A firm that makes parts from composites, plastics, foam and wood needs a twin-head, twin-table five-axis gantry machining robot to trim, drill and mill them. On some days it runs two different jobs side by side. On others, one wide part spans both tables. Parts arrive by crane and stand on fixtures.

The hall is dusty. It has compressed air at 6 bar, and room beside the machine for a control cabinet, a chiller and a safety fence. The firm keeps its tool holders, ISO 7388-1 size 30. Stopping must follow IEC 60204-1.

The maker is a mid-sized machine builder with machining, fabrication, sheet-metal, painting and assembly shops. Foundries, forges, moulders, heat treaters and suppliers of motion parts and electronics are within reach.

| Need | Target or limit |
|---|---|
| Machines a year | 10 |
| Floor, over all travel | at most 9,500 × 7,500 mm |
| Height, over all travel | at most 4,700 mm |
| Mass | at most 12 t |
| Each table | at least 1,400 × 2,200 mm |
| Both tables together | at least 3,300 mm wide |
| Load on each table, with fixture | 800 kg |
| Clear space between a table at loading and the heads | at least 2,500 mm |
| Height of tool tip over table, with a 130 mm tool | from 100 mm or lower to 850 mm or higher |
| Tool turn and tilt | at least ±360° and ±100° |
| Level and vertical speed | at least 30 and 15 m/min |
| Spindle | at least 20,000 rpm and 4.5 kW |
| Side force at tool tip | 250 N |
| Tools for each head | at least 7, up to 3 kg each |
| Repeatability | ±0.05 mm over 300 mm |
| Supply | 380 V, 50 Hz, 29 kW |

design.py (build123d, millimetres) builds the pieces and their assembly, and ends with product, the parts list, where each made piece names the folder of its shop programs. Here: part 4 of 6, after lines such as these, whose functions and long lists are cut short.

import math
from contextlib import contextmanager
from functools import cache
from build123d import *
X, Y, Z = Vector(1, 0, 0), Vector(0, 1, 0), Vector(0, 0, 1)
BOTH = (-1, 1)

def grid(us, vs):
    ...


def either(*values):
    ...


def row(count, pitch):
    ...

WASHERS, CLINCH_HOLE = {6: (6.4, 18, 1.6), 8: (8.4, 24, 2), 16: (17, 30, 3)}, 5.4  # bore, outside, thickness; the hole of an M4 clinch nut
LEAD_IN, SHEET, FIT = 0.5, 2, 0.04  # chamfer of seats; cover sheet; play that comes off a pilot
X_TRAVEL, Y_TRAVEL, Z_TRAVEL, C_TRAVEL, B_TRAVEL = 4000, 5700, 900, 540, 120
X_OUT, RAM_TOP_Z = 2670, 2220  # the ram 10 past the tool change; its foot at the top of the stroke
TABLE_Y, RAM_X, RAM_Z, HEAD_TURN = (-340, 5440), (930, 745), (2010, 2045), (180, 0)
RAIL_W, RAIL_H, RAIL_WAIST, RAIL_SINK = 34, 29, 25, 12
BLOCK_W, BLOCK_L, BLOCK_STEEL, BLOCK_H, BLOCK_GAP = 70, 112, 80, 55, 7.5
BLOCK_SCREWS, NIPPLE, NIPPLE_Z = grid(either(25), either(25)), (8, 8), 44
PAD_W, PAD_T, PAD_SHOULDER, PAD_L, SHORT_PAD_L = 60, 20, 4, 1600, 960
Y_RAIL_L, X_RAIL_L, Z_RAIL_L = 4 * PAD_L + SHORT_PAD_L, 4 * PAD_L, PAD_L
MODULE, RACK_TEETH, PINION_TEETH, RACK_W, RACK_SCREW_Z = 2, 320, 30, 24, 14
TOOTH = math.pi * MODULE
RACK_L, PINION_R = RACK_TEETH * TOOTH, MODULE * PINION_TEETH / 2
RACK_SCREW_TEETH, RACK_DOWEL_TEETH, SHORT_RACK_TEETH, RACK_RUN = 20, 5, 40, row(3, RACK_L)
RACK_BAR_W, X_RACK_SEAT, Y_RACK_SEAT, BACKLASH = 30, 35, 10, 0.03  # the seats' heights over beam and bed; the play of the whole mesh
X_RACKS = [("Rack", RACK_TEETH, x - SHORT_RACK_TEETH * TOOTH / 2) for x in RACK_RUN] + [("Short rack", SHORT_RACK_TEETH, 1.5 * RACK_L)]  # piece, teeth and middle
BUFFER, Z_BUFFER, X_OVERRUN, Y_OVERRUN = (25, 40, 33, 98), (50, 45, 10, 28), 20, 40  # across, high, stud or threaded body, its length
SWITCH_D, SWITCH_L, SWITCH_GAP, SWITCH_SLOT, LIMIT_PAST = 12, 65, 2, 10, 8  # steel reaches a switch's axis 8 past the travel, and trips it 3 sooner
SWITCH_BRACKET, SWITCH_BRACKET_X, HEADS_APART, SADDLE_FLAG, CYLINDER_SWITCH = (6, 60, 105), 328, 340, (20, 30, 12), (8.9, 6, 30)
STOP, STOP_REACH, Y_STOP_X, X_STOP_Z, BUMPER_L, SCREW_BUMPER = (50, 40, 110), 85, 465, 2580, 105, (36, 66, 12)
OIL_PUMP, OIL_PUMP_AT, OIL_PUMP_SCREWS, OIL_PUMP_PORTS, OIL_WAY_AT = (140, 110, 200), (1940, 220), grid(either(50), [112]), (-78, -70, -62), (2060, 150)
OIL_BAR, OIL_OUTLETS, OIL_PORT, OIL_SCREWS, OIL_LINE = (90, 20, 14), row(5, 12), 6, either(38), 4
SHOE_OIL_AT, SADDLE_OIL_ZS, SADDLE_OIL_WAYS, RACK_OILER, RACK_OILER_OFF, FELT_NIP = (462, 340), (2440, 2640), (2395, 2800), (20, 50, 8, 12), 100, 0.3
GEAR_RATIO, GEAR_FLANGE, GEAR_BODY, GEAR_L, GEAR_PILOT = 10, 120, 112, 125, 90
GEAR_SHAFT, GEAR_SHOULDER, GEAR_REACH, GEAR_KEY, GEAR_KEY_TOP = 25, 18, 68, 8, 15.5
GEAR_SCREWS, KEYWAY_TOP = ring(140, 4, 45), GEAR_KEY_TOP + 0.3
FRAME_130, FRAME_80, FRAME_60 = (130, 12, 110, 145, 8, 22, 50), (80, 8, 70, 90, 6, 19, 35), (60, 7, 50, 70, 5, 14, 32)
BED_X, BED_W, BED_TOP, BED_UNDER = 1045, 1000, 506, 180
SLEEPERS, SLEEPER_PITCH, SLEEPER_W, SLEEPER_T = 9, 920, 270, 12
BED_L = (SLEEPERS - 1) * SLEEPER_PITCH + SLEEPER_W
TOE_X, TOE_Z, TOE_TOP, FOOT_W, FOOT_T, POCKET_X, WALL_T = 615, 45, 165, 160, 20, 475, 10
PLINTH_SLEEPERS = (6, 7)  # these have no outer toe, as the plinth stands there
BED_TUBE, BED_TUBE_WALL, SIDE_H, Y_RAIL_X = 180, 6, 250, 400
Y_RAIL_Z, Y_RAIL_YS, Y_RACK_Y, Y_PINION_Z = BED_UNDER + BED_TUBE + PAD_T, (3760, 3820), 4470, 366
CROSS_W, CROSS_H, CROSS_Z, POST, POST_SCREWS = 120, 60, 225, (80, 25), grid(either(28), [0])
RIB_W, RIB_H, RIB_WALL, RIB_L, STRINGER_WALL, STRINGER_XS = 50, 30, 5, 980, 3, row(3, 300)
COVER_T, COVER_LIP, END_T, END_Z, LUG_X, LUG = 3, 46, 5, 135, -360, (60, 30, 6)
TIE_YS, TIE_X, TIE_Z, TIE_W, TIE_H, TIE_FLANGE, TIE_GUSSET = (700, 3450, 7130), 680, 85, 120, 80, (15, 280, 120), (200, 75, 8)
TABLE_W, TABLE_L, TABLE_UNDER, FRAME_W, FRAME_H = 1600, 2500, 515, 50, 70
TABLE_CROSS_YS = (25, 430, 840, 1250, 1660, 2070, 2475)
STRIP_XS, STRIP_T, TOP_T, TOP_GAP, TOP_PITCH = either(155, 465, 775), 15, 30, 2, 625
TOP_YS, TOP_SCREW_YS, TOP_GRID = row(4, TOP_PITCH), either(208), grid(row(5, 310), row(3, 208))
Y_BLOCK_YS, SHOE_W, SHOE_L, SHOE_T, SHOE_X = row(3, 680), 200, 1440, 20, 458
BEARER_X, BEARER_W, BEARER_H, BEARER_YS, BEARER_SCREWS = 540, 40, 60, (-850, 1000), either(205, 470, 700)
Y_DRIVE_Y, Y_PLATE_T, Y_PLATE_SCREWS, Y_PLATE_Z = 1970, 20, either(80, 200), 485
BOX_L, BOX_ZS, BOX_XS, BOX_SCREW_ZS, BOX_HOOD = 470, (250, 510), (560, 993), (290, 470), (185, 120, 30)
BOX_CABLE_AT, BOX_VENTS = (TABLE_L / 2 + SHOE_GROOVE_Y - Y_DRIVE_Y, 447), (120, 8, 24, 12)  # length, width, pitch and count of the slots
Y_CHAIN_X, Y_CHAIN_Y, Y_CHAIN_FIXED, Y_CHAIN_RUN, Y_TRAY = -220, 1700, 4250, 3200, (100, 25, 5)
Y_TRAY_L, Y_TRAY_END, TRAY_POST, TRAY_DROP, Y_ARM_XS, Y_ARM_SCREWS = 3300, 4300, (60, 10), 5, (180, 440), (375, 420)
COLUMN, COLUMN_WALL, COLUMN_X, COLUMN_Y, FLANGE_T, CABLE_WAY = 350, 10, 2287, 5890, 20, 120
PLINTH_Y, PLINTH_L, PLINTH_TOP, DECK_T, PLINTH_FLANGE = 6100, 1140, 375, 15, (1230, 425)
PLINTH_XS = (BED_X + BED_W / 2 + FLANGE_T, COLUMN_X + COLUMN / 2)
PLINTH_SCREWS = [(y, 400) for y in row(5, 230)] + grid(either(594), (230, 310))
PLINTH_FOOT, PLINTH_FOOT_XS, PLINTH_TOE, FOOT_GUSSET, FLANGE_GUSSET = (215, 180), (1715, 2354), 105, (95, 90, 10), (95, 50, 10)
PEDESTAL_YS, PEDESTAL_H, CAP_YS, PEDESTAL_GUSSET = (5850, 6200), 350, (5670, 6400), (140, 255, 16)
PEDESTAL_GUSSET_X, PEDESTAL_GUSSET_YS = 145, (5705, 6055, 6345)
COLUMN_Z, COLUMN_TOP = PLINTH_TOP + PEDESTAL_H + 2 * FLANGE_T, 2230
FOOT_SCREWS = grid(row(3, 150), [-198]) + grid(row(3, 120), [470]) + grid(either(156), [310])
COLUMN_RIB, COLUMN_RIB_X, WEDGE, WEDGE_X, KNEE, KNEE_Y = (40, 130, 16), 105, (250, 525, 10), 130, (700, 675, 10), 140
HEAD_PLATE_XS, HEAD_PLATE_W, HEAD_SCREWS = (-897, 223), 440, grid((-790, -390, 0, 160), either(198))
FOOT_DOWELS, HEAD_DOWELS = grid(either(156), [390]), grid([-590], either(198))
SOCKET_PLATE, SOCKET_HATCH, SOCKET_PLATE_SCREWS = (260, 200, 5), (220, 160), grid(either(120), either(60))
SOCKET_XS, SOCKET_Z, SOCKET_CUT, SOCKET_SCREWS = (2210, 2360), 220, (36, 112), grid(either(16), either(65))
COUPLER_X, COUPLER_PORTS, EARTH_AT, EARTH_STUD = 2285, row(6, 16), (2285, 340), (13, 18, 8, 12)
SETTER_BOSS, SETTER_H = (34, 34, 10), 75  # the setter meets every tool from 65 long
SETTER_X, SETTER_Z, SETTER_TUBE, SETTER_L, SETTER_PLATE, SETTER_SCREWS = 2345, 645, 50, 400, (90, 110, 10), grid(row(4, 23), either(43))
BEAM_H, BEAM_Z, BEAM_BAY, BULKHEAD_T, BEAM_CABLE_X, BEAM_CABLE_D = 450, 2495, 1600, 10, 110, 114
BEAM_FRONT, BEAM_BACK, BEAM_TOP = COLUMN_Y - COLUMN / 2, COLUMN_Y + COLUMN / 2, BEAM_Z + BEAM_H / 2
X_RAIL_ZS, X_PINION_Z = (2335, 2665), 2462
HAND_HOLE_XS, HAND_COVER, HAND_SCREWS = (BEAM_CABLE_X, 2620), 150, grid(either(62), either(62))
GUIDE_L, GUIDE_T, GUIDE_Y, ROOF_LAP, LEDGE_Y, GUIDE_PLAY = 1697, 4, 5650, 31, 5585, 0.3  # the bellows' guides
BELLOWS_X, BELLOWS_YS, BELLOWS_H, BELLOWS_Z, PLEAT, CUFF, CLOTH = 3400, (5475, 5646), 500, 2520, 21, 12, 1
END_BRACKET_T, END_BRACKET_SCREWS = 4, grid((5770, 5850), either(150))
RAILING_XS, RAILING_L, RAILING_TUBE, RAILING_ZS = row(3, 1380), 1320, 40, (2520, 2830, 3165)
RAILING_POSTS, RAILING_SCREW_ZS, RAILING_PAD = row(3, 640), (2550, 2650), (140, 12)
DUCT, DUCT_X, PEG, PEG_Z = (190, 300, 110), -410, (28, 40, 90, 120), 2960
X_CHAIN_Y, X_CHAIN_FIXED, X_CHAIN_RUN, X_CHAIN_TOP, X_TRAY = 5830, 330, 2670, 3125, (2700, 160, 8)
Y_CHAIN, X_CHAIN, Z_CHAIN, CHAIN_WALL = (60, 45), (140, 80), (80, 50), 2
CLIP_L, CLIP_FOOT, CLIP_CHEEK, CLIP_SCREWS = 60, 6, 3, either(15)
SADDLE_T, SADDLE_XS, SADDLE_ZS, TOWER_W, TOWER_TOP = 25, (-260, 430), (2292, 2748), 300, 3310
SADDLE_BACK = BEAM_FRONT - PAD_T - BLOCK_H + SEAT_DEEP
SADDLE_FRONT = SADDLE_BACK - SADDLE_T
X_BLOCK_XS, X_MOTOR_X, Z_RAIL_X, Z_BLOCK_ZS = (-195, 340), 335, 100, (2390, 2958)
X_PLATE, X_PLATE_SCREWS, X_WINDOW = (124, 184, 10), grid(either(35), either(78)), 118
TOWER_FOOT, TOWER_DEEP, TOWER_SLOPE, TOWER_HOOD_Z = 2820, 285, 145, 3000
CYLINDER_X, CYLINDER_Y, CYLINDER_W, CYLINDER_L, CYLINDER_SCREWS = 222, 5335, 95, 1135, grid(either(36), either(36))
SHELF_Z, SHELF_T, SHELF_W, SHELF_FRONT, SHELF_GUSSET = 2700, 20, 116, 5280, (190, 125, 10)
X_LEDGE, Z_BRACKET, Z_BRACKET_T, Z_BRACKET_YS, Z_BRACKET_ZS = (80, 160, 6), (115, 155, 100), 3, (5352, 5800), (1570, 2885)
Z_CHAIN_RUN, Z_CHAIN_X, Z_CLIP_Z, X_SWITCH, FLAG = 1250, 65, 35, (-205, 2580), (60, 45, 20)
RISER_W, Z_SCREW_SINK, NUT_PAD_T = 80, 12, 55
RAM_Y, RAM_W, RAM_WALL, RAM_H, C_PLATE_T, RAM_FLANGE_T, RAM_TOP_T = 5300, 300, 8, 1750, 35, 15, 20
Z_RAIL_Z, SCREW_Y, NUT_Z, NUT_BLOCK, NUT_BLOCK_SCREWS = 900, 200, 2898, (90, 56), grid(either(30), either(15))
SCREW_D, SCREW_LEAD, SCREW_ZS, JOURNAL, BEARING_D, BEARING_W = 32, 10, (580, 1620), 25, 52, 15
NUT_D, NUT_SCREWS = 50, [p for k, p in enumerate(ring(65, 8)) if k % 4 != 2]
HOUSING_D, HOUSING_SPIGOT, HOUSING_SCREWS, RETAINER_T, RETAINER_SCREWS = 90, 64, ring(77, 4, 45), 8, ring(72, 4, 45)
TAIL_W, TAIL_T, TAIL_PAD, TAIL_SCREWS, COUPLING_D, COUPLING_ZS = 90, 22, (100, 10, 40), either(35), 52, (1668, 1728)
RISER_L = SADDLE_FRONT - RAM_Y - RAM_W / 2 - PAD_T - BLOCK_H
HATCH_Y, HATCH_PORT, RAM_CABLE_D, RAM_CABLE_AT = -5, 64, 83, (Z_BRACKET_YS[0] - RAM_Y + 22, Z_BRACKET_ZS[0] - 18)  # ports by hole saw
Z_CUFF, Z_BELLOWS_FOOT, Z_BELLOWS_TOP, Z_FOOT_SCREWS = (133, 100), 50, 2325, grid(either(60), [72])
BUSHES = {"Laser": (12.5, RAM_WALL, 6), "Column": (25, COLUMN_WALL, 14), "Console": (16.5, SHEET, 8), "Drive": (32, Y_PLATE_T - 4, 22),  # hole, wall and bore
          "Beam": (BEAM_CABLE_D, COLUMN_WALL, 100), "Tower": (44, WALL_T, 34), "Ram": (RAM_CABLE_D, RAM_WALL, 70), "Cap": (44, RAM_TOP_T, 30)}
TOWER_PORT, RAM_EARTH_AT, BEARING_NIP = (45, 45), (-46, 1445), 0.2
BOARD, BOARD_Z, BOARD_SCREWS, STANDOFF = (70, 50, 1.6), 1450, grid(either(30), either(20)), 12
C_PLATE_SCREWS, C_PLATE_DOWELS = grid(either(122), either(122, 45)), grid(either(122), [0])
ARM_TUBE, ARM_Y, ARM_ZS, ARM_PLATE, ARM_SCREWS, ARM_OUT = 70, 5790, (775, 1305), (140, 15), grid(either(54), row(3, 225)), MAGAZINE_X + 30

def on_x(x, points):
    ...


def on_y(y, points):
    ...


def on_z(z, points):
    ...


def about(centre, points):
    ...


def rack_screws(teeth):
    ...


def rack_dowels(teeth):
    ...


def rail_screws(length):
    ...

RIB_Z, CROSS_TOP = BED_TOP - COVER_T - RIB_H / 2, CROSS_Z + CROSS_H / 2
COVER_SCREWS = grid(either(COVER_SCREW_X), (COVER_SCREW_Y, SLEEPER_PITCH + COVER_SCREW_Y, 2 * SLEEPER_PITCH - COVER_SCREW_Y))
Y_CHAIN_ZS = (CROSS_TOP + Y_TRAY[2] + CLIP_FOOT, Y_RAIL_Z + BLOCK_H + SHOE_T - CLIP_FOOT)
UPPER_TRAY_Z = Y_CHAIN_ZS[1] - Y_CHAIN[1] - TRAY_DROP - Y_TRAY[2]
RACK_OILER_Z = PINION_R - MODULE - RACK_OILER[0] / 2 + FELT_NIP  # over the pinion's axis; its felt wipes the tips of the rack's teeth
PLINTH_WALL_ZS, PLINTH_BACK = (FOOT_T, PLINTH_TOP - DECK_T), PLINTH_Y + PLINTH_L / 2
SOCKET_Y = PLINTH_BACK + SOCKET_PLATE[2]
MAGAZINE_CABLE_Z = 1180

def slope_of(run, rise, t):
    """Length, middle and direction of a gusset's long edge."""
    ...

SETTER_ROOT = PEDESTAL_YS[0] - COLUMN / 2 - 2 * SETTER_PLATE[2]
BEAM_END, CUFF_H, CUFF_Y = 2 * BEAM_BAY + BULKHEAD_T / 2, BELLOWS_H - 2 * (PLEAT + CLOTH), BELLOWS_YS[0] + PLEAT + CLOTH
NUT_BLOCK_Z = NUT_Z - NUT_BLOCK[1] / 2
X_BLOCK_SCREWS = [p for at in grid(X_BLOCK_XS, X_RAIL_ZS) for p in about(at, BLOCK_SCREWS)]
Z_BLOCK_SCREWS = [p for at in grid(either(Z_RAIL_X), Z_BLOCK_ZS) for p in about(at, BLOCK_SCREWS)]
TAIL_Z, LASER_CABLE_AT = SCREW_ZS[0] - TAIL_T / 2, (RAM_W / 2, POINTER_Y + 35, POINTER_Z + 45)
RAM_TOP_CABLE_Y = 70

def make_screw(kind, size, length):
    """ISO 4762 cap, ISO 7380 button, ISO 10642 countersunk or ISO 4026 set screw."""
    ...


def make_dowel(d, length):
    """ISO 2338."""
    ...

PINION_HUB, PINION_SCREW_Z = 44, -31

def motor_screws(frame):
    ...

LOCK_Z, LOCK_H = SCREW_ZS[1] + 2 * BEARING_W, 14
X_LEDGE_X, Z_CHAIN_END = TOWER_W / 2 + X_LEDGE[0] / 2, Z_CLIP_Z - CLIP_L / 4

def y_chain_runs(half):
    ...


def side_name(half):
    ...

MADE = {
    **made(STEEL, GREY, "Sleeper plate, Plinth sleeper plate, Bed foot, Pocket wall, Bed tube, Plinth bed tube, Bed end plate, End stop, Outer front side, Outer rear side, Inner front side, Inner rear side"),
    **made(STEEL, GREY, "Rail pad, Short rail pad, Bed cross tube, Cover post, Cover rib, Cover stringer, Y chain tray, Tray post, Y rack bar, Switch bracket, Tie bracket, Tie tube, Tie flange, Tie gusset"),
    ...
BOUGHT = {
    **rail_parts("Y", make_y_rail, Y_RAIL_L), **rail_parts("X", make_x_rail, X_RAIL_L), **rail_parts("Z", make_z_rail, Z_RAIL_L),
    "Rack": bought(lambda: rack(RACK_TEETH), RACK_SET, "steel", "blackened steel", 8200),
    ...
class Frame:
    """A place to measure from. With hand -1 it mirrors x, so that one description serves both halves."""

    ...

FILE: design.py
class Machine:
    """Collects the copies, with their bodies, joins and order of assembly."""

    def __init__(self):
        self.places, self.bodies, self.joins, self.steps, self.waiting, self.body = {}, {"frame": []}, [], [], [], "frame"
        self.joints, self.couples, self.drives, self.slings, self.cables, self.tools = [], [], [], [], [], []

    def copies(self, piece):
        return [place * shape_of(piece) for place in self.places[piece]]

    def box(self, name):
        piece, _, number = name.rpartition("-")
        corners = [(self.places[piece][int(number) - 1] * Pos(c)).position for c in corners_of(piece)]
        return [(min(values), max(values)) for values in zip(*corners)]

    def touch(self, a, b):
        shared = sorted(min(p[1], q[1]) - max(p[0], q[0]) for p, q in zip(self.box(a), self.box(b)))
        return shared[0] > -0.01 and shared[1] > 0.5

    def add(self, piece, place, body=None):
        self.places.setdefault(piece, []).append(place)
        name = f"{piece}-{len(self.places[piece])}"
        self.bodies.setdefault(body or self.body, []).append(name)
        return name

    def step(self, names, way=Z, travel=150):
        """way: where the copies come from, or a list of straight moves from their place outward."""
        route = {"path": [list(move) for move in way]} if isinstance(way, list) else {"from": [round(v, 4) for v in way], "travel": travel}
        self.steps.append({"put": list(names), **route})
        return list(names)

    def join(self, names, others, how):
        self.joins += [[a, b, how] for a in names for b in others if a != b and self.touch(a, b)]

    def put(self, piece, places, way=Z, travel=150, weld=(), body=None):
        """Copies that come in together; each is welded to those of `weld` that it meets."""
        names = self.step([self.add(piece, place, body) for place in (places if isinstance(places, list) else [places])], way, travel)
        self.join(names, weld, "weld")
        return names

    def screws(self, f, size, length, points, way, kind="Cap", body=None, travel=None):
        """Screws whose heads bear at the points and look along way."""
        return self.put(f"{kind} screw M{size}x{length}", [f.aim(p, way) for p in points], f.way(way), travel or length + 5, body=body)

    def screws_in_turn(self, f, size, length, points, way):
        """The same, one by one, where something stands between them."""
        for p in points:
            self.screws(f, size, length, [p], way)

    def screws_on_washers(self, f, size, length, points, way):
        for p in points:
            self.put(f"Washer M{size}", f.aim(p, way), f.way(way), 20)
            self.screws(f, size, length, [Vector(p) + way * WASHERS[size][2]], way)

    @contextmanager
    def later(self):
        """What is put inside waits for catch_up."""
        outer, self.steps = self.steps, self.waiting
        yield
        self.steps = outer

    def catch_up(self):
        self.steps, self.waiting = self.steps + self.waiting, []

    @contextmanager
    def aside(self, group, way=Z, travel=300):
        """What is put inside is built on the bench, and then comes in as one."""
        outer, self.steps = self.steps, []
        yield
        outer.append({"group": group, "steps": self.steps})
        self.steps = outer
        self.step(["@" + group], way, travel)

    def joint(self, name, kind, on, at, axis, travel=None, moves=None):
        self.joints.append({"name": name, "type": kind, "on": on, "moves": moves or name, "at": list(at), "axis": [round(v, 6) for v in axis], **({"range": list(travel)} if travel else {})})

    def geared(self, follows, drive, ratio, between):
        self.couples.append({"follows": follows, "drive": drive, "ratio": ratio, "between": between, "unit": True})

    def drive(self, joint, motor, rated, peak, speed, brake=False):
        self.drives.append({"joint": joint, "by": motor, "rated": rated, "peak": peak, "speed": speed, "brake": brake})


@cache
def shape_of(piece):
    if piece in BOUGHT:
        return BOUGHT[piece][0]()
    if " screw M" in piece:
        kind, _, size = piece.split()
        return make_screw(kind, *map(int, size[1:].split("x")))
    if piece.startswith("Dowel"):
        return make_dowel(*map(int, piece.split()[1].split("x")))
    return globals()["make_" + MADE[piece]["folder"]]()


@cache
def corners_of(piece):
    box = shape_of(piece).bounding_box()
    return [(x, y, z) for x in (box.min.X, box.max.X) for y in (box.min.Y, box.max.Y) for z in (box.min.Z, box.max.Z)]


m, WORLD = Machine(), Frame()
HALVES = [Frame(hand=hand) for hand in BOTH]


def fit_rail(f, name, length, middle, up, along, travel=150):
    m.put(name, f.aim(middle, up, along), f.way(up), travel)
    m.screws(f, 8, 35, [Vector(middle) + along * s + up * (RAIL_H - RAIL_SINK) for s in rail_screws(length)], up)


def fit_bush(place, f, at, out, wall, how="snap", travel=None):
    m.join(m.put(f"{place} cable bush", f.aim(at, out), f.way(out), travel or BUSHES[place][1] + 6), wall, how)


def fit_dowels(f, d, length, points, out, deep, into, body=None):
    """Pins that are pressed so deep into a face, and stand out of it."""
    m.join(m.put(f"Dowel {d}x{length}", [f.aim(Vector(p) - out * deep, out) for p in points], f.way(out), length + 10, body=body), into, "press")


def fit_switch(f, face, back, wall):
    """A limit switch through a wall that lies between two distances from its face, with a nut on each side."""
    m.put("Proximity switch", f.aim(face, back), f.way(back), SWITCH_L + 5)
    for distance, s in zip(wall, BOTH):
        m.put("Switch nut", f.aim(Vector(face) + back * distance, s * back), f.way(s * back), 45 if s > 0 else distance + 2)


def fit_distributor(f, at, up, along):
    place = f.aim(at, up, along)
    m.put("Oil distributor", place, f.way(up), 30)
    m.screws(Frame(place), 5, 20, on_z(OIL_BAR[2] - 6, grid(OIL_SCREWS, [0])), Z)


def fit_rack(piece, teeth, place, bars, screw_l, deep):
    """On its bar's seat at place, under the shoulder; two dowels keep its pitch at the joints."""
    seat_frame = Frame(place)
    name = m.put(piece, seat_frame.at(0, -RACK_W / 2, 0), seat_frame.way(-Y), 40)[0]
    m.screws(seat_frame, 6, screw_l, on_y(7 - RACK_W, grid(rack_screws(teeth), [RACK_SCREW_Z])), -Y)
    fit_dowels(seat_frame, 6, 32, on_y(0, grid(rack_dowels(teeth), [RACK_SCREW_Z])), -Y, deep, bars)
    return name


def fit_clinch_nuts(f, points, way, sheet):
    m.join(m.put("Clinch nut", [f.aim(p, way) for p in points], f.way(way), 5), sheet, "press")


def fit_motor(f, axis, frame, at, up, plug, rotor_body, length):
    place = f.aim(at, up, plug)
    motor = m.step([m.add(f"{axis} motor", place), m.add(f"{axis} motor rotor", place, rotor_body)], f.way(up), frame[6] + 30)
    m.screws(Frame(place), frame[4], length, on_z(frame[1], motor_screws(frame)), Z)
    return motor

def fit_gear_motor(f, axis, n, at, up, plug, key, plate, output):
    """A planetary gearbox on a plate of that thickness, and its servo, which comes later; gives the gearbox's parts and the motor."""
    place, rotor_body, carrier = f.aim(at, up, plug), f"{axis}{n} rotor", m.body
    parts = m.step([m.add("Gearbox", place), m.add("Gearbox output", f.aim(at, up, key), output), m.add("Gearbox input", place, rotor_body)], f.way(up), 100)
    m.screws(Frame(place), 8, 5 * ((plate + 15) // 5), on_z(-plate, GEAR_SCREWS), -Z)
    with m.later():
        motor = fit_motor(f, axis, FRAME_130, Vector(at) + up * GEAR_L, up, plug, rotor_body, 25)
    m.joins.append([parts[2], motor[1], "clamp"])
    m.joint(rotor_body, "hinge", carrier, f.point(at), [abs(v) for v in up])
    return parts, motor


def fit_rack_drive(f, axis, n, at, up, plug, along, offset, plate, racks, rated, peak):
    """Gear motor and pinion under a rack; offset is the pinion's place from the rack's middle."""
    turn, pinion_body, carrier = offset % TOOTH / PINION_R, f"{axis}{n} pinion", m.body
    key = Z * math.cos(turn) - along * math.sin(turn)
    parts, motor = fit_gear_motor(f, axis, n, at, up, plug, key, plate, pinion_body)
    place = f.aim(at, up, key)
    pinion = m.put("Pinion", place, f.way(-up), 70, body=pinion_body)
    m.screws(Frame(place), 6, 8, [(-GEAR_SHAFT / 2 - 8, 0, PINION_SCREW_Z)], -X, "Set", pinion_body)
    shaft = Vector(*(abs(v) for v in up))
    ratio = -math.degrees(1 / PINION_R) * shaft.cross(Z).dot(along)
    m.joint(pinion_body, "hinge", carrier, f.point(at), shaft)
    m.geared(pinion_body, f"{axis}{n}", ratio, pinion + [racks[1 + round(offset * f.way(along).dot(along) / RACK_L)]])
    m.geared(f"{axis}{n} rotor", pinion_body, GEAR_RATIO, [parts[2], parts[1]])
    m.drive(f"{axis}{n}", motor, rated, peak, 583, True)


def fit_clip(f, axis, at, up, along):
    place = f.aim(at, up, along)
    clip = m.put(f"{axis} chain clip", place, f.way(up), 50)
    m.screws(Frame(place), 6, 12, on_z(CLIP_FOOT, grid(CLIP_SCREWS, [0])), Z, "Sunk")
    return clip


def fit_socket(f, at, piece="Heavy connector"):
    place = f.aim(at, Y, y=Z)
    m.put(piece, place, f.way(Y), 60)
    m.screws(Frame(place), 4, 12, on_z(5, SOCKET_SCREWS), Z)


def y_middle(half):
    """Where the table's middle is at half its travel."""
    return TABLE_Y[half] + TABLE_L / 2 - BOTH[half] * Y_TRAVEL / 2


Y_LIMIT, Y_SWITCH_AT = (Y_TRAVEL + SHOE_L) / 2 + LIMIT_PAST, (SHOE_X - SHOE_W / 2 - SWITCH_GAP, BED_UNDER + BED_TUBE + STOP_REACH)


def inward(at):
    """The way along its rail that a block's oil inlet looks."""
    return -1 if at > 0 else 1


def fit_bed(half):
    """Welds a bed, and gives it rails, rack, blocks and chain; gives the racks."""
    f, n = HALVES[half].moved(BED_X, 0, 0), half + 1
    stations = [k * SLEEPER_PITCH + SLEEPER_W / 2 for k in range(SLEEPERS)]
    shoes = [(s, y, (BED_W / 2 - 2 if s > 0 and k in PLINTH_SLEEPERS else TOE_X) - FOOT_W / 2) for k, y in enumerate(stations) for s in BOTH]
    feet = m.put("Bed foot", [f.aim((s * x, y, FOOT_T / 2), Z, s * X) for s, y, x in shoes])
    plates = []
    for piece, plinth in (("Sleeper plate", False), ("Plinth sleeper plate", True)):
        plates += m.put(piece, [f.at(0, y + s * (SLEEPER_W - SLEEPER_T) / 2, 0, "y") for k, y in enumerate(stations) for s in BOTH if (k in PLINTH_SLEEPERS) == plinth], weld=feet)
    m.put("Pocket wall", [f.at(s * POCKET_X, y, (BED_UNDER + FOOT_T) / 2) for s, y, _ in shoes], travel=200, weld=feet + plates)
    tubes = []
    for x, y in grid(either(Y_RAIL_X), (BED_L / 4, 3 * BED_L / 4)):
        tubes += m.put("Plinth bed tube" if x > 0 and y > BED_L / 2 else "Bed tube", f.at(x, y, BED_UNDER + BED_TUBE / 2, "z"), travel=250, weld=plates + tubes)
    cross = m.put("Bed cross tube", [f.at(0, y, CROSS_Z) for y in stations], travel=250, weld=tubes)
    sides = []
    for side, s in (("Inner", -1), ("Outer", 1)):
        for k, end in enumerate(("front", "rear")):
            sides += m.put(f"{side} {end} side", f.at(s * (BED_W - WALL_T) / 2, k * BED_L / 2, BED_UNDER), f.way(s * X), weld=tubes)
    m.put("Tie bracket", [f.at(TIE_X + FLANGE_T / 2 - BED_X, y, TIE_Z) for y in TIE_YS], f.way(X), weld=tubes)
    ends = (Frame(f.place), Frame(f.place * Pos(0, BED_L, 0) * Rot(0, 0, 180)))
    for end in ends:
        m.put("Bed end plate", end.at(0, -END_T / 2, (END_Z + BED_TOP) / 2), end.way(-Y), weld=tubes + plates)
    middle, reach = y_middle(half), (Y_TRAVEL + SHOE_L) / 2 + Y_OVERRUN + BUFFER[1]
    stops = [Frame(f.aim((x, middle + s * reach, BED_UNDER + BED_TUBE), Z, y=-s * Y)) for x in either(Y_STOP_X) for s in BOTH]
    m.put("End stop", [stop.place for stop in stops], weld=tubes + sides)
    m.put("Switch bracket", [f.at(SWITCH_BRACKET_X, middle + y, BED_UNDER + BED_TUBE) for y in either(Y_LIMIT)], weld=tubes)
    seats = [f.aim((-BED_W / 2 - Y_RACK_SEAT, Y_RACK_Y + y, Y_PINION_Z + PINION_R), Z, y=X) for y in RACK_RUN]
    bars = m.put("Y rack bar", seats, f.way(-X), 40, sides)
    start = Y_RAIL_YS[half] - Y_RAIL_L / 2
    for k in range(5):
        piece, length = ("Rail pad", PAD_L) if k < 4 else ("Short rail pad", SHORT_PAD_L)
        m.put(piece, [f.aim((s * Y_RAIL_X, start + k * PAD_L + length / 2, Y_RAIL_Z), Z, y=s * X) for s in BOTH], weld=tubes)
    m.put("Y chain tray", f.aim((Y_CHAIN_X, Y_TRAY_END, CROSS_TOP), Z, Y), travel=250, weld=cross)
    posts = m.put("Tray post", [f.at(Y_CHAIN_X, y, (CROSS_TOP + UPPER_TRAY_Z) / 2) for y in stations if y > Y_TRAY_END], travel=250, weld=cross)
    m.put("Y chain tray", f.aim((Y_CHAIN_X, Y_TRAY_END + Y_TRAY_L, UPPER_TRAY_Z), Z, Y), weld=posts)
    m.put("Cover post", [f.at(0, y, RIB_Z - RIB_H / 2) for y in stations], travel=250, weld=cross)
    for stop in stops:
        m.put("Buffer", stop.aim((0, 0, STOP_REACH), Y), stop.way(Y), BUFFER[3] + 7)
    for y in either(Y_LIMIT):
        fit_switch(f, (Y_SWITCH_AT[0], middle + y, Y_SWITCH_AT[1]), -X, [Y_SWITCH_AT[0] - SWITCH_BRACKET_X + u for u in either(SWITCH_BRACKET[0] / 2)])
    for x in either(Y_RAIL_X):
        fit_rail(f, "Y rail", Y_RAIL_L, (x, Y_RAIL_YS[half], Y_RAIL_Z), Z, Y)
    racks = [fit_rack("Rack", RACK_TEETH, place, bars, 35, Y_RACK_SEAT - 1) for place in seats]
    clips = fit_clip(f, "Y", (Y_CHAIN_X, Y_CHAIN_FIXED, CROSS_TOP + Y_TRAY[2]), Z, Y)
    loop = (Y_CHAIN_X, Y_CHAIN_FIXED + CLIP_L / 2 - y_chain_runs(half)[0], sum(Y_CHAIN_ZS) / 2)
    links = m.put(f"{side_name(half)} Y chain", f.aim(loop, Z, Y), travel=250)
    m.body, t = f"table {n}", f.moved(0, TABLE_Y[half] + TABLE_L / 2, 0)
    for y in Y_BLOCK_YS:  # lowered behind the rail's end, and pushed on
        run = start + Y_RAIL_L + BLOCK_L / 2 + NIPPLE[1] + 1 - t.point((0, y, 0)).Y
        m.put("Y block", [t.aim((x, y, Y_RAIL_Z), Z, inward(y) * Y) for x in either(Y_RAIL_X)], [Y * run, Z * 200])
    low = Y_RAIL_Z + BLOCK_H
    m.put("Carriage shoe", [Frame(t.place, s * t.hand).at(SHOE_X, 0, low + SHOE_T / 2, "y") for s in BOTH])
    m.screws(t, 8, 30, on_z(low + SHOE_T, [p for at in grid(either(Y_RAIL_X), Y_BLOCK_YS) for p in about(at, BLOCK_SCREWS)]), Z)
    for s in BOTH:
        fit_distributor(t, (s * SHOE_OIL_AT[0], -s * SHOE_OIL_AT[1], low + SHOE_T), Z, Y)
    inner, y = Frame(t.place, -t.hand), Y_CHAIN_Y - TABLE_L / 2
    with m.aside(f"Y chain arm {n}", travel=100):
        m.put("Y chain arm", inner.at(0, y, low + SHOE_T + CLIP_FOOT / 2, "z"))
        clips += fit_clip(t, "Y", (Y_CHAIN_X, y, low + SHOE_T), -Z, Y)
    m.screws(inner, 6, 20, on_z(low + SHOE_T + CLIP_FOOT, grid(Y_ARM_SCREWS, [y])), Z)
    m.joins += [[clip, links[0], "clamp"] for clip in clips]  # a chain's end link snaps onto pins in its clip
    m.slings.append([links[0], "frame", m.body])
    m.body = "frame"
    with m.aside(f"cover frame {n}"):
        ribs = m.put("Cover rib", [f.at(0, y, RIB_Z) for y in stations])
        m.put("Cover stringer", [f.at(x, y + SLEEPER_PITCH / 2, RIB_Z) for x, y in grid(STRINGER_XS, stations[:-1])], weld=ribs)
    m.screws(f, 8, 20, on_z(RIB_Z - RIB_H / 2 + RIB_WALL, [p for y in stations for p in about((0, y), POST_SCREWS)]), Z, travel=50)
    for end, name in zip(ends, ("front", "rear")):
        with m.aside(f"{name} cover {n}", travel=100):
            cover = m.put("End cover", end.at(0, stations[0], BED_TOP))
            m.put("Cover lug", end.at(LUG_X, LUG[1] / 2, BED_TOP + LUG[2] / 2), weld=cover)
        m.put("Middle cover", end.at(0, stations[2], BED_TOP), travel=100)
        m.screws(end, 5, 10, on_z(BED_TOP, [p for k in (0, 2) for p in about((0, stations[k]), COVER_SCREWS)]), Z, "Button")
    return racks


def fit_ties():
    end = TIE_X - TIE_FLANGE[0]
    for y in TIE_YS:
        with m.aside(f"tie at {y}", X, 300):
            bar = m.put("Tie tube", WORLD.at(0, y, TIE_Z))
            for f in HALVES:
                flange = m.put("Tie flange", f.at(end + TIE_FLANGE[0] / 2, y, TIE_Z), f.way(X), weld=bar)
                for s in BOTH:
                    m.put("Tie gusset", f.aim((end, y + s * TIE_W / 2, TIE_Z), s * Y, -X), s * Y, weld=bar + flange)


def fit_table(half, racks):
    n, bed = half + 1, HALVES[half].moved(BED_X, TABLE_Y[half], 0)
    f, z, m.body = bed.moved(0, TABLE_L / 2, 0), TABLE_UNDER + FRAME_H / 2, f"table {n}"
    with m.aside(f"table frame {n}"):
        sides = m.put("Table side tube", [f.at(x, 0, z) for x in either((TABLE_W - FRAME_W) / 2)])
        cross = m.put("Table cross tube", [bed.at(0, y + (SHEET if y < FRAME_W else -SHEET if y > TABLE_L - FRAME_W else 0), z) for y in TABLE_CROSS_YS], weld=sides)
        for s in BOTH:
            m.put("Table tube cap", [f.at(x, s * (TABLE_L - SHEET) / 2, z) for x in either((TABLE_W - FRAME_W) / 2)], s * Y, weld=sides)
        m.put("Table bearer", [f.at(x, 0, TABLE_UNDER) for x in either(BEARER_X)], -Z, weld=cross)
        m.put("Table strip", [f.at(x, 0, TABLE_UNDER + FRAME_H + STRIP_T / 2) for x in STRIP_XS], weld=sides + cross)
    m.screws(f, 12, 80, on_z(TABLE_UNDER, grid(either(BEARER_X), BEARER_SCREWS)), Z)
    top = TABLE_UNDER + FRAME_H + STRIP_T + TOP_T
    m.put("Table top", [f.at(0, y, top) for y in TOP_YS])
    m.screws(f, 8, 35, on_z(top - 9, grid(STRIP_XS, [a + b for a in TOP_YS for b in TOP_SCREW_YS])), Z)
    inner, face = Frame(bed.place * Pos(0, Y_DRIVE_Y, 0), -bed.hand), BEARER_X + BEARER_W / 2 + Y_PLATE_T
    with m.aside(f"Y drive {n}", inner.way(X), 120):
        plate = m.put("Y drive plate", inner.at(face - Y_PLATE_T / 2, 0, Y_PINION_Z))
        fit_bush("Drive", inner, (face, *BOX_CABLE_AT), X, plate, "press")
        m.put("Rack oiler", inner.aim((face - Y_PLATE_T, -RACK_OILER_OFF, Y_PINION_Z + RACK_OILER_Z), -X), inner.way(-X), 20)
        fit_rack_drive(inner, "Y", n, (face, 0, Y_PINION_Z), X, Y, Y, TABLE_Y[half] + Y_DRIVE_Y - Y_RACK_Y, Y_PLATE_T, racks, 4300, 6000)
        m.catch_up()
    m.screws(inner, 10, 45, on_x(face, grid(Y_PLATE_SCREWS, [Y_PLATE_Z])), X)
    with m.aside(f"drive box {n}", inner.way(X), 480):
        box = m.put("Drive box", inner.at(0, 0, 0, "y"))
        lid = m.put("Drive box lid", inner.at(0, 0, 0, "y"), inner.way(Vector(1, 0, 1).normalized()), weld=box)
        y, z = (BOX_L - BOX_HOOD[1]) / 2, BOX_ZS[1] + SHEET + BOX_HOOD[2] / 2
        hood = m.put("Box hood", inner.at(BOX_XS[1] - SHEET - BOX_HOOD[0] / 2, y, z), weld=lid)
        m.put("Box hood cap", inner.at(BOX_XS[1] - SHEET / 2, y, z), inner.way(X), weld=hood)
    for s in BOTH:
        m.screws(inner, 5, 12, on_y(s * BOX_L / 2, grid([face - Y_PLATE_T / 2], BOX_SCREW_ZS)), s * Y, "Button")
    m.joint(f"Y{n}", "slide", "frame", f.point((0, 0, top)), Y, ((0, Y_TRAVEL), (-Y_TRAVEL, 0))[half], m.body)
    m.tools.append({"on": f"Table top-{4 * half + 2}", "at": list(f.point((0, 0, top))), "payload_kg": 800})
    m.body = "frame"


def fit_plinth(half):
    f, n = HALVES[half], half + 1
    c, wall_z = f.moved(COLUMN_X, 0, 0), sum(PLINTH_WALL_ZS) / 2
    with m.aside(f"plinth {n}", f.way(X)):
        feet = m.put("Plinth foot", [f.aim((x, PLINTH_Y + s * (PLINTH_L / 2 + PLINTH_TOE - PLINTH_FOOT[1] / 2), FOOT_T / 2), Z, y=s * Y) for x in PLINTH_FOOT_XS for s in BOTH])
        walls = [m.put(f"Plinth {end} wall", c.at(0, PLINTH_Y + s * (PLINTH_L - WALL_T) / 2, 0, "y"), travel=400, weld=feet)[0] for end, s in (("front", -1), ("rear", 1))]
        flange = m.put("Plinth flange", f.at(PLINTH_XS[0] - FLANGE_T / 2, PLINTH_Y, 0), f.way(-X), weld=walls)
        outer = m.put("Plinth outer wall", c.at((COLUMN - WALL_T) / 2, PLINTH_Y, wall_z), f.way(X), weld=walls)
        m.put("Plinth rib", c.at((WALL_T - COLUMN) / 2, PLINTH_Y, wall_z), travel=400, weld=walls)
        deck = m.put("Plinth deck", c.at(0, PLINTH_Y, PLINTH_TOP - DECK_T / 2, "z"), weld=walls + outer + flange)
        m.put("Foot gusset", [f.aim((x + u, PLINTH_Y + s * PLINTH_L / 2, FOOT_T), Z, s * Y) for x in PLINTH_FOOT_XS for u in either(PLINTH_FOOT[0] / 2 - 17) for s in BOTH], weld=feet + walls)
        m.put("Flange gusset", [f.aim((PLINTH_XS[0], PLINTH_Y + y, PLINTH_TOP), Z, X) for y in either(PLINTH_L / 2 - 15)], weld=flange + deck)
        z = PLINTH_TOP + PEDESTAL_H / 2
        tubes = m.put("Front pedestal tube", c.at(0, PEDESTAL_YS[0], z, "y"), travel=400, weld=deck)
        tubes += m.put("Pedestal tube", c.at(0, PEDESTAL_YS[1], z), travel=400, weld=deck + tubes)
        cap = m.put("Pedestal cap", c.at(0, COLUMN_Y, COLUMN_Z - 1.5 * FLANGE_T), weld=tubes)
        for y, s in zip(PEDESTAL_YS, BOTH):
            m.put("Pedestal gusset", [c.aim((x, y + s * COLUMN / 2, PLINTH_TOP), Z, s * Y) for x in either(PEDESTAL_GUSSET_X)], s * Y, weld=deck + tubes)
        m.put("Pedestal gusset", [c.aim((-COLUMN / 2, y, PLINTH_TOP), Z, -X) for y in PEDESTAL_GUSSET_YS], f.way(-X), weld=deck + tubes)
        m.put("Setter pad", f.at(SETTER_X, SETTER_ROOT + 1.5 * SETTER_PLATE[2], SETTER_Z), -Y, weld=tubes)
    m.screws(f, 10, 30, on_x(PLINTH_XS[0], about((PLINTH_Y, 0), PLINTH_SCREWS)), X)
    m.put("Socket plate", f.at(COUPLER_X, PLINTH_BACK, SOCKET_Z), Y, 40)
    m.screws(f, 6, 16, on_y(SOCKET_Y, about((COUPLER_X, SOCKET_Z), SOCKET_PLATE_SCREWS)), Y)
    for x in SOCKET_XS:
        fit_socket(f, (x, SOCKET_Y, SOCKET_Z))
    fit_socket(f, (COUPLER_X, SOCKET_Y, SOCKET_Z), "Hose coupler")
    m.put("Earth stud", [f.aim(p, Y) for p in on_y(PLINTH_BACK, [EARTH_AT])], Y, 20)
    fit_bush("Column", f, *on_y(PLINTH_BACK, [OIL_WAY_AT]), Y, walls)
    m.put("Oil pump", f.at(OIL_PUMP_AT[0], PLINTH_BACK, OIL_PUMP_AT[1]), Y, 40)
    m.screws(f, 6, 12, on_y(PLINTH_BACK + 3, about(OIL_PUMP_AT, OIL_PUMP_SCREWS)), Y)
    fit_dowels(c, 16, 40, on_z(COLUMN_Z - FLANGE_T, about((0, COLUMN_Y), FOOT_DOWELS)), Z, FLANGE_T, cap)
    with m.aside(f"setter arm {n}", -Y):
        flange = m.put("Setter flange", f.at(SETTER_X, SETTER_ROOT + SETTER_PLATE[2] / 2, SETTER_Z))
        arm = m.put("Setter arm", f.at(SETTER_X, SETTER_ROOT, SETTER_Z), -Y, weld=flange)
        m.put("Setter arm cap", f.at(SETTER_X, SETTER_ROOT - SETTER_L - SHEET / 2, SETTER_Z), -Y, weld=arm)
        m.put("Setter boss", f.at(SETTER_X, RAM_Y, SETTER_Z + (SETTER_TUBE + SETTER_BOSS[2]) / 2), weld=arm)
    m.screws(f, 6, 16, on_y(SETTER_ROOT, about((SETTER_X, SETTER_Z), SETTER_SCREWS)), -Y)
    m.put("Tool setter", f.at(SETTER_X, RAM_Y, SETTER_Z + SETTER_TUBE / 2 + SETTER_BOSS[2]), travel=30)


def sloping(place, rib, inset):
    """Where the plate lies that closes two gussets along their long edges."""
    _, middle, along = slope_of(*rib)
    outward = Vector(along.Z, 0, -along.X)
    return place * Plane(middle - outward * inset, x_dir=along, z_dir=outward).location


def fit_column(half):
    f = HALVES[half].moved(COLUMN_X, COLUMN_Y, 0)
    with m.aside(f"column {half + 1}"):
        foot = m.put("Column foot", f.at(0, 0, COLUMN_Z - FLANGE_T / 2))
        shaft = m.put("Column tube", f.at(0, 0, COLUMN_Z, "y"), weld=foot)
        head = m.put("Column head", f.at(0, 0, COLUMN_TOP + FLANGE_T / 2, "y"), weld=shaft)
        m.put("Column rib", [f.aim((x, -COLUMN / 2, z), up, -Y) for x in either(COLUMN_RIB_X) for z, up in ((COLUMN_Z, Z), (COLUMN_TOP, -Z))], -Y, weld=foot + shaft + head)
        wedge = m.put("Wedge side", [f.aim((x, COLUMN / 2, COLUMN_Z), Z, Y) for x in either(WEDGE_X)], Y, 300, foot + shaft)
        m.put("Wedge back", sloping(f.aim((0, COLUMN / 2, COLUMN_Z), Z, Y), WEDGE, WALL_T / 2), Y, 300, wedge)
        knee = m.put("Knee side", [f.aim((-COLUMN / 2, y, COLUMN_TOP), -Z, -X) for y in either(KNEE_Y)], f.way(-X), 800, shaft + head)
        m.put("Knee soffit", sloping(f.aim((-COLUMN / 2, 0, COLUMN_TOP), -Z, -X), KNEE, WALL_T / 2), f.way(Vector(-1, 0, -1).normalized()), weld=knee)
        m.put("Magazine pad", f.at((COLUMN + ARM_PLATE[1]) / 2, ARM_Y - COLUMN_Y, sum(ARM_ZS) / 2), f.way(X), weld=shaft)
    m.screws_on_washers(f, 16, 40, on_z(COLUMN_Z, FOOT_SCREWS), Z)
    fit_bush("Column", f, (COLUMN / 2, 0, MAGAZINE_CABLE_Z), X, shaft)


def fit_beam():
    stop_x, under = X_OUT + SADDLE_XS[1] + X_OVERRUN + BUFFER[1], BEAM_TOP - BEAM_H
    with m.aside("beam"):
        wall, bays, feet = m.put("Beam bulkhead", WORLD.at(0, COLUMN_Y, BEAM_Z)), [], []
        for f in HALVES:
            out = f.way(X)
            inner = m.put("Inner beam bay", f.at(BEAM_BAY / 2, COLUMN_Y, BEAM_Z, "y"), out, weld=wall)
            between = m.put("Beam bulkhead", f.at(BEAM_BAY, COLUMN_Y, BEAM_Z), out, weld=inner)
            outer = m.put("Outer beam bay", f.at(1.5 * BEAM_BAY, COLUMN_Y, BEAM_Z, "y"), out, weld=between)
            m.put("Beam end plate", f.at(2 * BEAM_BAY, COLUMN_Y, BEAM_Z), out, weld=outer)
            foot = m.put("Beam foot", f.at(COLUMN_X, COLUMN_Y, COLUMN_TOP + 1.5 * FLANGE_T, "y"), -Z, weld=inner + outer)
            m.put("X chain tray", f.at(X_CHAIN_FIXED, X_CHAIN_Y, BEAM_TOP, "y"), weld=inner + outer)
            m.put("Limit flag", f.at(X_OUT + LIMIT_PAST + X_SWITCH[0] + FLAG[0] / 2, BEAM_FRONT - FLAG[1] / 2, X_SWITCH[1]), -Y, weld=outer)
            m.put("End stop", f.aim((stop_x, BEAM_FRONT, X_STOP_Z), -Y, y=-X), -Y, weld=outer)
            bays, feet = bays + inner + outer, feet + foot
        for x in row(4, PAD_L):
            m.put("Rail pad", [WORLD.aim((x, BEAM_FRONT - PAD_T, z), -Y, y=-Z) for z in X_RAIL_ZS], -Y, weld=bays)
        seats = [WORLD.at(x, BEAM_FRONT - X_RACK_SEAT, X_PINION_Z + PINION_R) for _, _, x in X_RACKS]
        bars = [m.put(f"{piece} bar", place, -Y, weld=bays)[0] for (piece, _, _), place in zip(X_RACKS, seats)]
        for x in row(4, GUIDE_L):
            m.put("Way roof", WORLD.at(x, BEAM_FRONT, BELLOWS_Z), weld=bays)
            m.put("Way ledge", WORLD.at(x, BEAM_FRONT, BELLOWS_Z), -Y, weld=bays)
        m.put("Railing pad", [WORLD.at(x, BEAM_BACK + RAILING_PAD[1] / 2, sum(RAILING_SCREW_ZS) / 2) for x in RAILING_XS], Y, weld=bays)
        m.put("Hose duct", WORLD.at(DUCT_X, COLUMN_Y - 20, under - DUCT[2] / 2), -Z, weld=bays)
        for f in HALVES:
            fit_dowels(f, 16, 40, on_z(COLUMN_TOP + FLANGE_T, about((COLUMN_X, COLUMN_Y), HEAD_DOWELS)), -Z, FLANGE_T, feet)
            fit_bush("Beam", f, (COLUMN_X, COLUMN_Y, under), -Z, bays, travel=2 * FLANGE_T)
    for f in HALVES:
        m.screws_in_turn(f, 16, 40, on_z(COLUMN_TOP, about((COLUMN_X, COLUMN_Y), HEAD_SCREWS)), -Z)
        m.put("Buffer", f.aim((stop_x, BEAM_FRONT - STOP_REACH, X_STOP_Z), -X), f.way(-X), BUFFER[3] + 7)
        fit_bush("Beam", f, (BEAM_CABLE_X, COLUMN_Y, BEAM_TOP), Z, bays)
        for x in HAND_HOLE_XS:
            m.put("Hand hole cover", f.at(x, COLUMN_Y, under), -Z, 40)
            m.screws(f, 4, 10, on_z(under - SHEET, about((x, COLUMN_Y), HAND_SCREWS)), -Z, "Button")
    for z in X_RAIL_ZS:
        fit_rail(WORLD, "X rail", X_RAIL_L, (0, BEAM_FRONT - PAD_T, z), -Y, X)
    racks = [fit_rack(piece, teeth, place, bars, 30, 12) for (piece, teeth, _), place in zip(X_RACKS, seats)]
    y = BEAM_BACK + RAILING_PAD[1] + RAILING_TUBE / 2
    for x in RAILING_XS:
        f = WORLD.moved(x, y, 0)
        with m.aside(f"railing at {x:.0f}", Y):
            top = m.put("Railing top", f.at(0, 0, RAILING_ZS[2] - RAILING_TUBE / 2))
            posts = m.put("Railing post", [f.at(u, 0, RAILING_ZS[0]) for u in RAILING_POSTS], -Z, weld=top)
            m.put("Railing bar", [f.at(u, 0, RAILING_ZS[1]) for u in either(RAILING_POSTS[2] / 2)], Y, weld=posts)
            if x > 0:
                m.put("Railing peg", f.aim((0, -RAILING_TUBE / 2, PEG_Z), -Y), -Y, weld=posts)
        m.screws(f, 8, 12, on_y(3 - RAILING_TUBE / 2, grid(RAILING_POSTS, RAILING_SCREW_ZS)), Y)
    return racks


X_SWITCH_Y = BEAM_FRONT - FLAG[1] - SWITCH_GAP


def build_saddle(half):
    """Gives the plate, the bellows' frames and the chain's clip."""
    f, tower_x = HALVES[half].moved(RAM_X[half], 0, 0), (TOWER_W - WALL_T) / 2
    same = Frame(f.place)
    plate = m.put(f"{side_name(half)} saddle plate", same.at(0, SADDLE_FRONT + SADDLE_T / 2, BEAM_Z))
    outer = m.put("Tower outer side", f.at(tower_x, SADDLE_BACK, TOWER_FOOT), Y, weld=plate)
    inner = m.put("Tower inner side", f.at(-tower_x, SADDLE_BACK, TOWER_FOOT), Y, weld=plate)
    z = X_CHAIN_TOP - X_CHAIN[1] - CLIP_FOOT
    m.put("X chain ledge", f.at(X_LEDGE_X, X_CHAIN_Y, z - X_LEDGE[2] / 2), f.way(X), weld=outer)
    m.put("Tower chain bracket", Frame(f.place, -f.hand).at(TOWER_W / 2, Z_BRACKET_YS[1], Z_BRACKET_ZS[1], "z"), f.way(-X), weld=inner)
    m.put("Block riser", [same.at(x, SADDLE_FRONT - RISER_L, 0) for x in either(Z_RAIL_X)], -Y, weld=plate)
    m.put("Nut pad", same.at(0, SADDLE_FRONT - NUT_PAD_T / 2, NUT_BLOCK_Z), -Y, weld=plate)
    frames = m.put("Bellows frame", [f.at(x - s * END_BRACKET_T / 2, (SADDLE_FRONT + CUFF_Y) / 2, BELLOWS_Z) for x, s in zip(SADDLE_XS, BOTH)], -Y, weld=plate)
    frames += m.put("Z bellows frame", f.at(0, RAM_Y + RAM_W / 2, Z_BELLOWS_TOP), -Y, weld=plate)
    shelf = m.put("Cylinder shelf", f.at(CYLINDER_X, CYLINDER_Y, SHELF_Z), -Y, weld=plate)
    m.put("Shelf gusset", f.aim((CYLINDER_X, SADDLE_FRONT, SHELF_Z - SHELF_T), -Z, -Y), -Z, weld=plate + shelf)
    m.put("Tower hood", f.at(0, SADDLE_BACK, TOWER_FOOT), Vector(0, 1, 1).normalized(), 300, outer + inner)
    m.put("Saddle bumper", f.aim((SADDLE_XS[0], SADDLE_FRONT + SADDLE_T / 2, X_STOP_Z), Z, -X), f.way(-X), weld=plate)
    if half == 0:
        m.put("Saddle flag", same.at(-SADDLE_XS[0], SADDLE_BACK, X_SWITCH[1]), Y, weld=plate)
    m.put("Buffer", f.aim((SADDLE_XS[0] - BUMPER_L, SADDLE_FRONT + SADDLE_T / 2, X_STOP_Z), -X), f.way(-X), BUFFER[3] + 7)
    for s, side in zip(BOTH, (inner, outer)):
        fit_bush("Tower", f, (s * TOWER_W / 2, SADDLE_BACK + TOWER_PORT[0], TOWER_FOOT + TOWER_PORT[1]), s * X, side)
    m.put("Z buffer", [f.at(x, SADDLE_FRONT - RISER_L + Z_BUFFER[0] / 2, Z_BLOCK_ZS[1] + BLOCK_STEEL / 2) for x in either(Z_RAIL_X)], travel=35)
    fit_switch(f, (X_SWITCH[0], X_SWITCH_Y, X_SWITCH[1]), -Y, [X_SWITCH_Y - y for y in (SADDLE_BACK, SADDLE_FRONT)])
    fit_distributor(f, (0, SADDLE_BACK, SADDLE_OIL_ZS[0]), Y, X)
    fit_distributor(f, (0, SADDLE_FRONT, SADDLE_OIL_ZS[1]), -Y, Z)
    m.put("Rack oiler", f.aim((X_MOTOR_X - RACK_OILER_OFF, SADDLE_BACK, X_PINION_Z + RACK_OILER_Z), Y), Y, 20)
    return plate, frames, fit_clip(f, "X", (X_LEDGE_X, X_CHAIN_Y, z), Z, X)


def ram_frame(half):
    return HALVES[half].moved(RAM_X[half], RAM_Y, RAM_Z[half])

def build_ram(half):
    """The tube with its rails and its drive; gives the tube."""
    n, saddle, f = half + 1, f"saddle {half + 1}", ram_frame(half)
    same, inner, w, screw_body, axis = Frame(f.place), Frame(f.place, -f.hand), RAM_W / 2, f"Z{n} screw", f.moved(0, SCREW_Y, 0)
    shaft = m.put(f"{side_name(half)} ram tube", same.at(0, 0, 0))
    flange = m.put("Ram flange", same.at(0, 0, C_PLATE_T), -Z, weld=shaft)
    top = m.put("Ram top", same.at(0, 0, RAM_H), weld=shaft)
    m.put("Rail pad", [f.aim((s * Z_RAIL_X, w + PAD_T, Z_RAIL_Z), Y, y=s * X) for s in BOTH], Y, weld=shaft)
    m.put("Tail pad", same.at(0, w + TAIL_PAD[1] / 2, TAIL_Z), Y, weld=shaft)
    m.put("Ram chain bracket", inner.at(w, Z_BRACKET_YS[0] - RAM_Y, Z_BRACKET_ZS[0], "z"), inner.way(X), weld=shaft)
    fit_dowels(same, 10, 30, on_z(C_PLATE_T, C_PLATE_DOWELS), -Z, RAM_FLANGE_T, flange)
    fit_bush("Ram", f, (-w, *RAM_CABLE_AT), -X, shaft)
    fit_bush("Cap", f, (0, RAM_TOP_CABLE_Y, RAM_H), Z, top)
    for x in either(Z_RAIL_X):
        fit_rail(f, "Z rail", Z_RAIL_L, (x, w + PAD_T, Z_RAIL_Z), Y, Z)
    nut_z = NUT_Z - RAM_Z[half]
    with m.aside(f"Z screw {n}", -Z, 30):
        screw, nut = m.step([m.add("Ball screw", axis.at(0, 0, 0), screw_body), m.add("Ball nut", axis.at(0, 0, nut_z), saddle)])
        m.put("Nut block", axis.at(0, 0, nut_z), -Z, 500, body=saddle)
        m.screws(axis, 8, 30, on_z(nut_z + 12, NUT_SCREWS), Z, body=saddle)
        m.put("Bearing retainer", axis.at(0, 0, SCREW_ZS[1]))
        for z in (SCREW_ZS[1], SCREW_ZS[1] + BEARING_W):
            m.step([m.add("Thrust bearing inner ring", axis.at(0, 0, z), screw_body), m.add("Thrust bearing outer ring", axis.at(0, 0, z))])
        m.put("Lock nut", axis.at(0, 0, LOCK_Z), travel=60, body=screw_body)
        m.put("Screw housing", axis.at(0, 0, SCREW_ZS[1]))
        m.screws(axis, 5, 20, on_z(SCREW_ZS[1] - RETAINER_T, RETAINER_SCREWS), -Z)
        coupling = m.put("Coupling", axis.at(0, 0, COUPLING_ZS[0]), travel=80, body=screw_body)
        bumper = m.put("Screw bumper", axis.at(0, 0, SCREW_ZS[0]), -Z, 40)
        tail = m.step([m.add("Tail bearing inner ring", axis.at(0, 0, SCREW_ZS[0] - BEARING_W), screw_body), m.add("Tail bearing outer ring", axis.at(0, 0, SCREW_ZS[0] - BEARING_W))], -Z, 40)
    m.screws(axis, 6, 20, on_z(RAM_H - 13, HOUSING_SCREWS), Z)
    m.join(m.put("Tail block", axis.at(0, 0, TAIL_Z), -Z, 50), bumper, "glue")
    m.screws(axis, 8, 100, on_y(36, grid(TAIL_SCREWS, [TAIL_Z])), Y)
    motor = fit_motor(axis, "Z", FRAME_130, (0, 0, RAM_H), Z, -Y, screw_body, 25)
    m.joins += [[coupling[0], screw, "clamp"], [coupling[0], motor[1], "clamp"], [tail[0], screw, "press"]]
    m.put("Earth stud", [same.aim(p, -Y) for p in on_y(w - RAM_WALL, [RAM_EARTH_AT])], -Y, 320)
    board = Frame(same.aim((0, w - RAM_WALL, BOARD_Z), -Y, X))
    m.put("Standoff", [board.at(x, y, 0) for x, y in BOARD_SCREWS], -Y, 30)
    m.put("Junction board", board.at(0, 0, STANDOFF), -Y, 320)
    m.screws(board, 3, 6, on_z(STANDOFF + BOARD[2], BOARD_SCREWS), Z)
    m.joint(f"Z{n}", "slide", saddle, f.point((0, 0, Z_RAIL_Z)), Z, (RAM_TOP_Z - Z_TRAVEL - RAM_Z[half], RAM_TOP_Z - RAM_Z[half]), m.body)
    m.joint(screw_body, "hinge", m.body, axis.point((0, 0, SCREW_ZS[1])), Z)
    m.geared(screw_body, f"Z{n}", 360 / SCREW_LEAD, [screw, nut])
    m.drive(f"Z{n}", motor, 5350, 16000, 333, True)
    return shaft


def fit_saddle(half, racks):
    """Saddle and ram are joined on the bench, where the Z blocks are tightened on their rails; gives the ram's tube, the bellows' frames and the chain's clips."""
    n, beam, saddle = half + 1, HALVES[half], f"saddle {half + 1}"
    f = beam.moved(RAM_X[half], 0, 0)
    for x in X_BLOCK_XS:
        m.put("X block", [f.aim((x, BEAM_FRONT - PAD_T, z), -Y, inward(x) * X) for z in X_RAIL_ZS], f.way(X), 2800, body=saddle)
    with m.aside(f"Z unit {n}", -Y, 400):
        m.body = f"ram {n}"
        shaft = build_ram(half)
        m.body = saddle
        for z, s in zip(Z_BLOCK_ZS[::-1], BOTH):
            m.put("Z block", [f.aim((x, RAM_Y + RAM_W / 2 + PAD_T, z), Y, s * Z) for x in either(Z_RAIL_X)], -Z, z + BLOCK_L - RAM_Z[half])
        with m.aside(f"saddle {n}", Y, 500):
            plate, frames, clips = build_saddle(half)
        m.screws(f, 8, 120, on_y(SADDLE_BACK - Z_SCREW_SINK, Z_BLOCK_SCREWS), Y)
        m.screws(f, 10, 100, on_y(SADDLE_BACK, about((0, NUT_BLOCK_Z), NUT_BLOCK_SCREWS)), Y, travel=350)
    m.screws(f, 8, 30, on_y(SADDLE_FRONT, X_BLOCK_SCREWS), -Y)
    face = SADDLE_FRONT - X_PLATE[2]
    with m.aside(f"X drive {n}", -Y, 120):
        m.put("X drive plate", f.at(X_MOTOR_X, SADDLE_FRONT, X_PINION_Z))
        fit_rack_drive(f, "X", n, (X_MOTOR_X, face, X_PINION_Z), -Y, Z, X, RAM_X[half] + X_MOTOR_X, X_PLATE[2], racks, 2700, 6000)
    m.screws_on_washers(f, 8, 25, on_y(face, about((X_MOTOR_X, X_PINION_Z), X_PLATE_SCREWS)), -Y)
    for piece in ("apron", "inner apron"):  # aprons and bellows sit on hook-and-loop tape, and peel off
        m.join(m.put(f"{side_name(half)} {piece}", Frame(f.place).at(0, SADDLE_FRONT, 0), -Y, 400), plate, "glue")
    m.joint(f"X{n}", "slide", "frame", f.point((0, SADDLE_BACK, BEAM_Z)), X, sorted(beam.hand * (x - RAM_X[half]) for x in (X_OUT, X_OUT - X_TRAVEL)), m.body)
    m.joints[-1]["after"] = {f"X{2 - half}": -beam.hand * (X_OUT - RAM_X[1 - half])}  # the heads share the beam: one runs its whole range with the other parked at its magazine
    m.body = "frame"
    clips += fit_clip(beam, "X", (X_CHAIN_FIXED, X_CHAIN_Y, BEAM_TOP + X_TRAY[2]), Z, X)
    return shaft, frames, clips
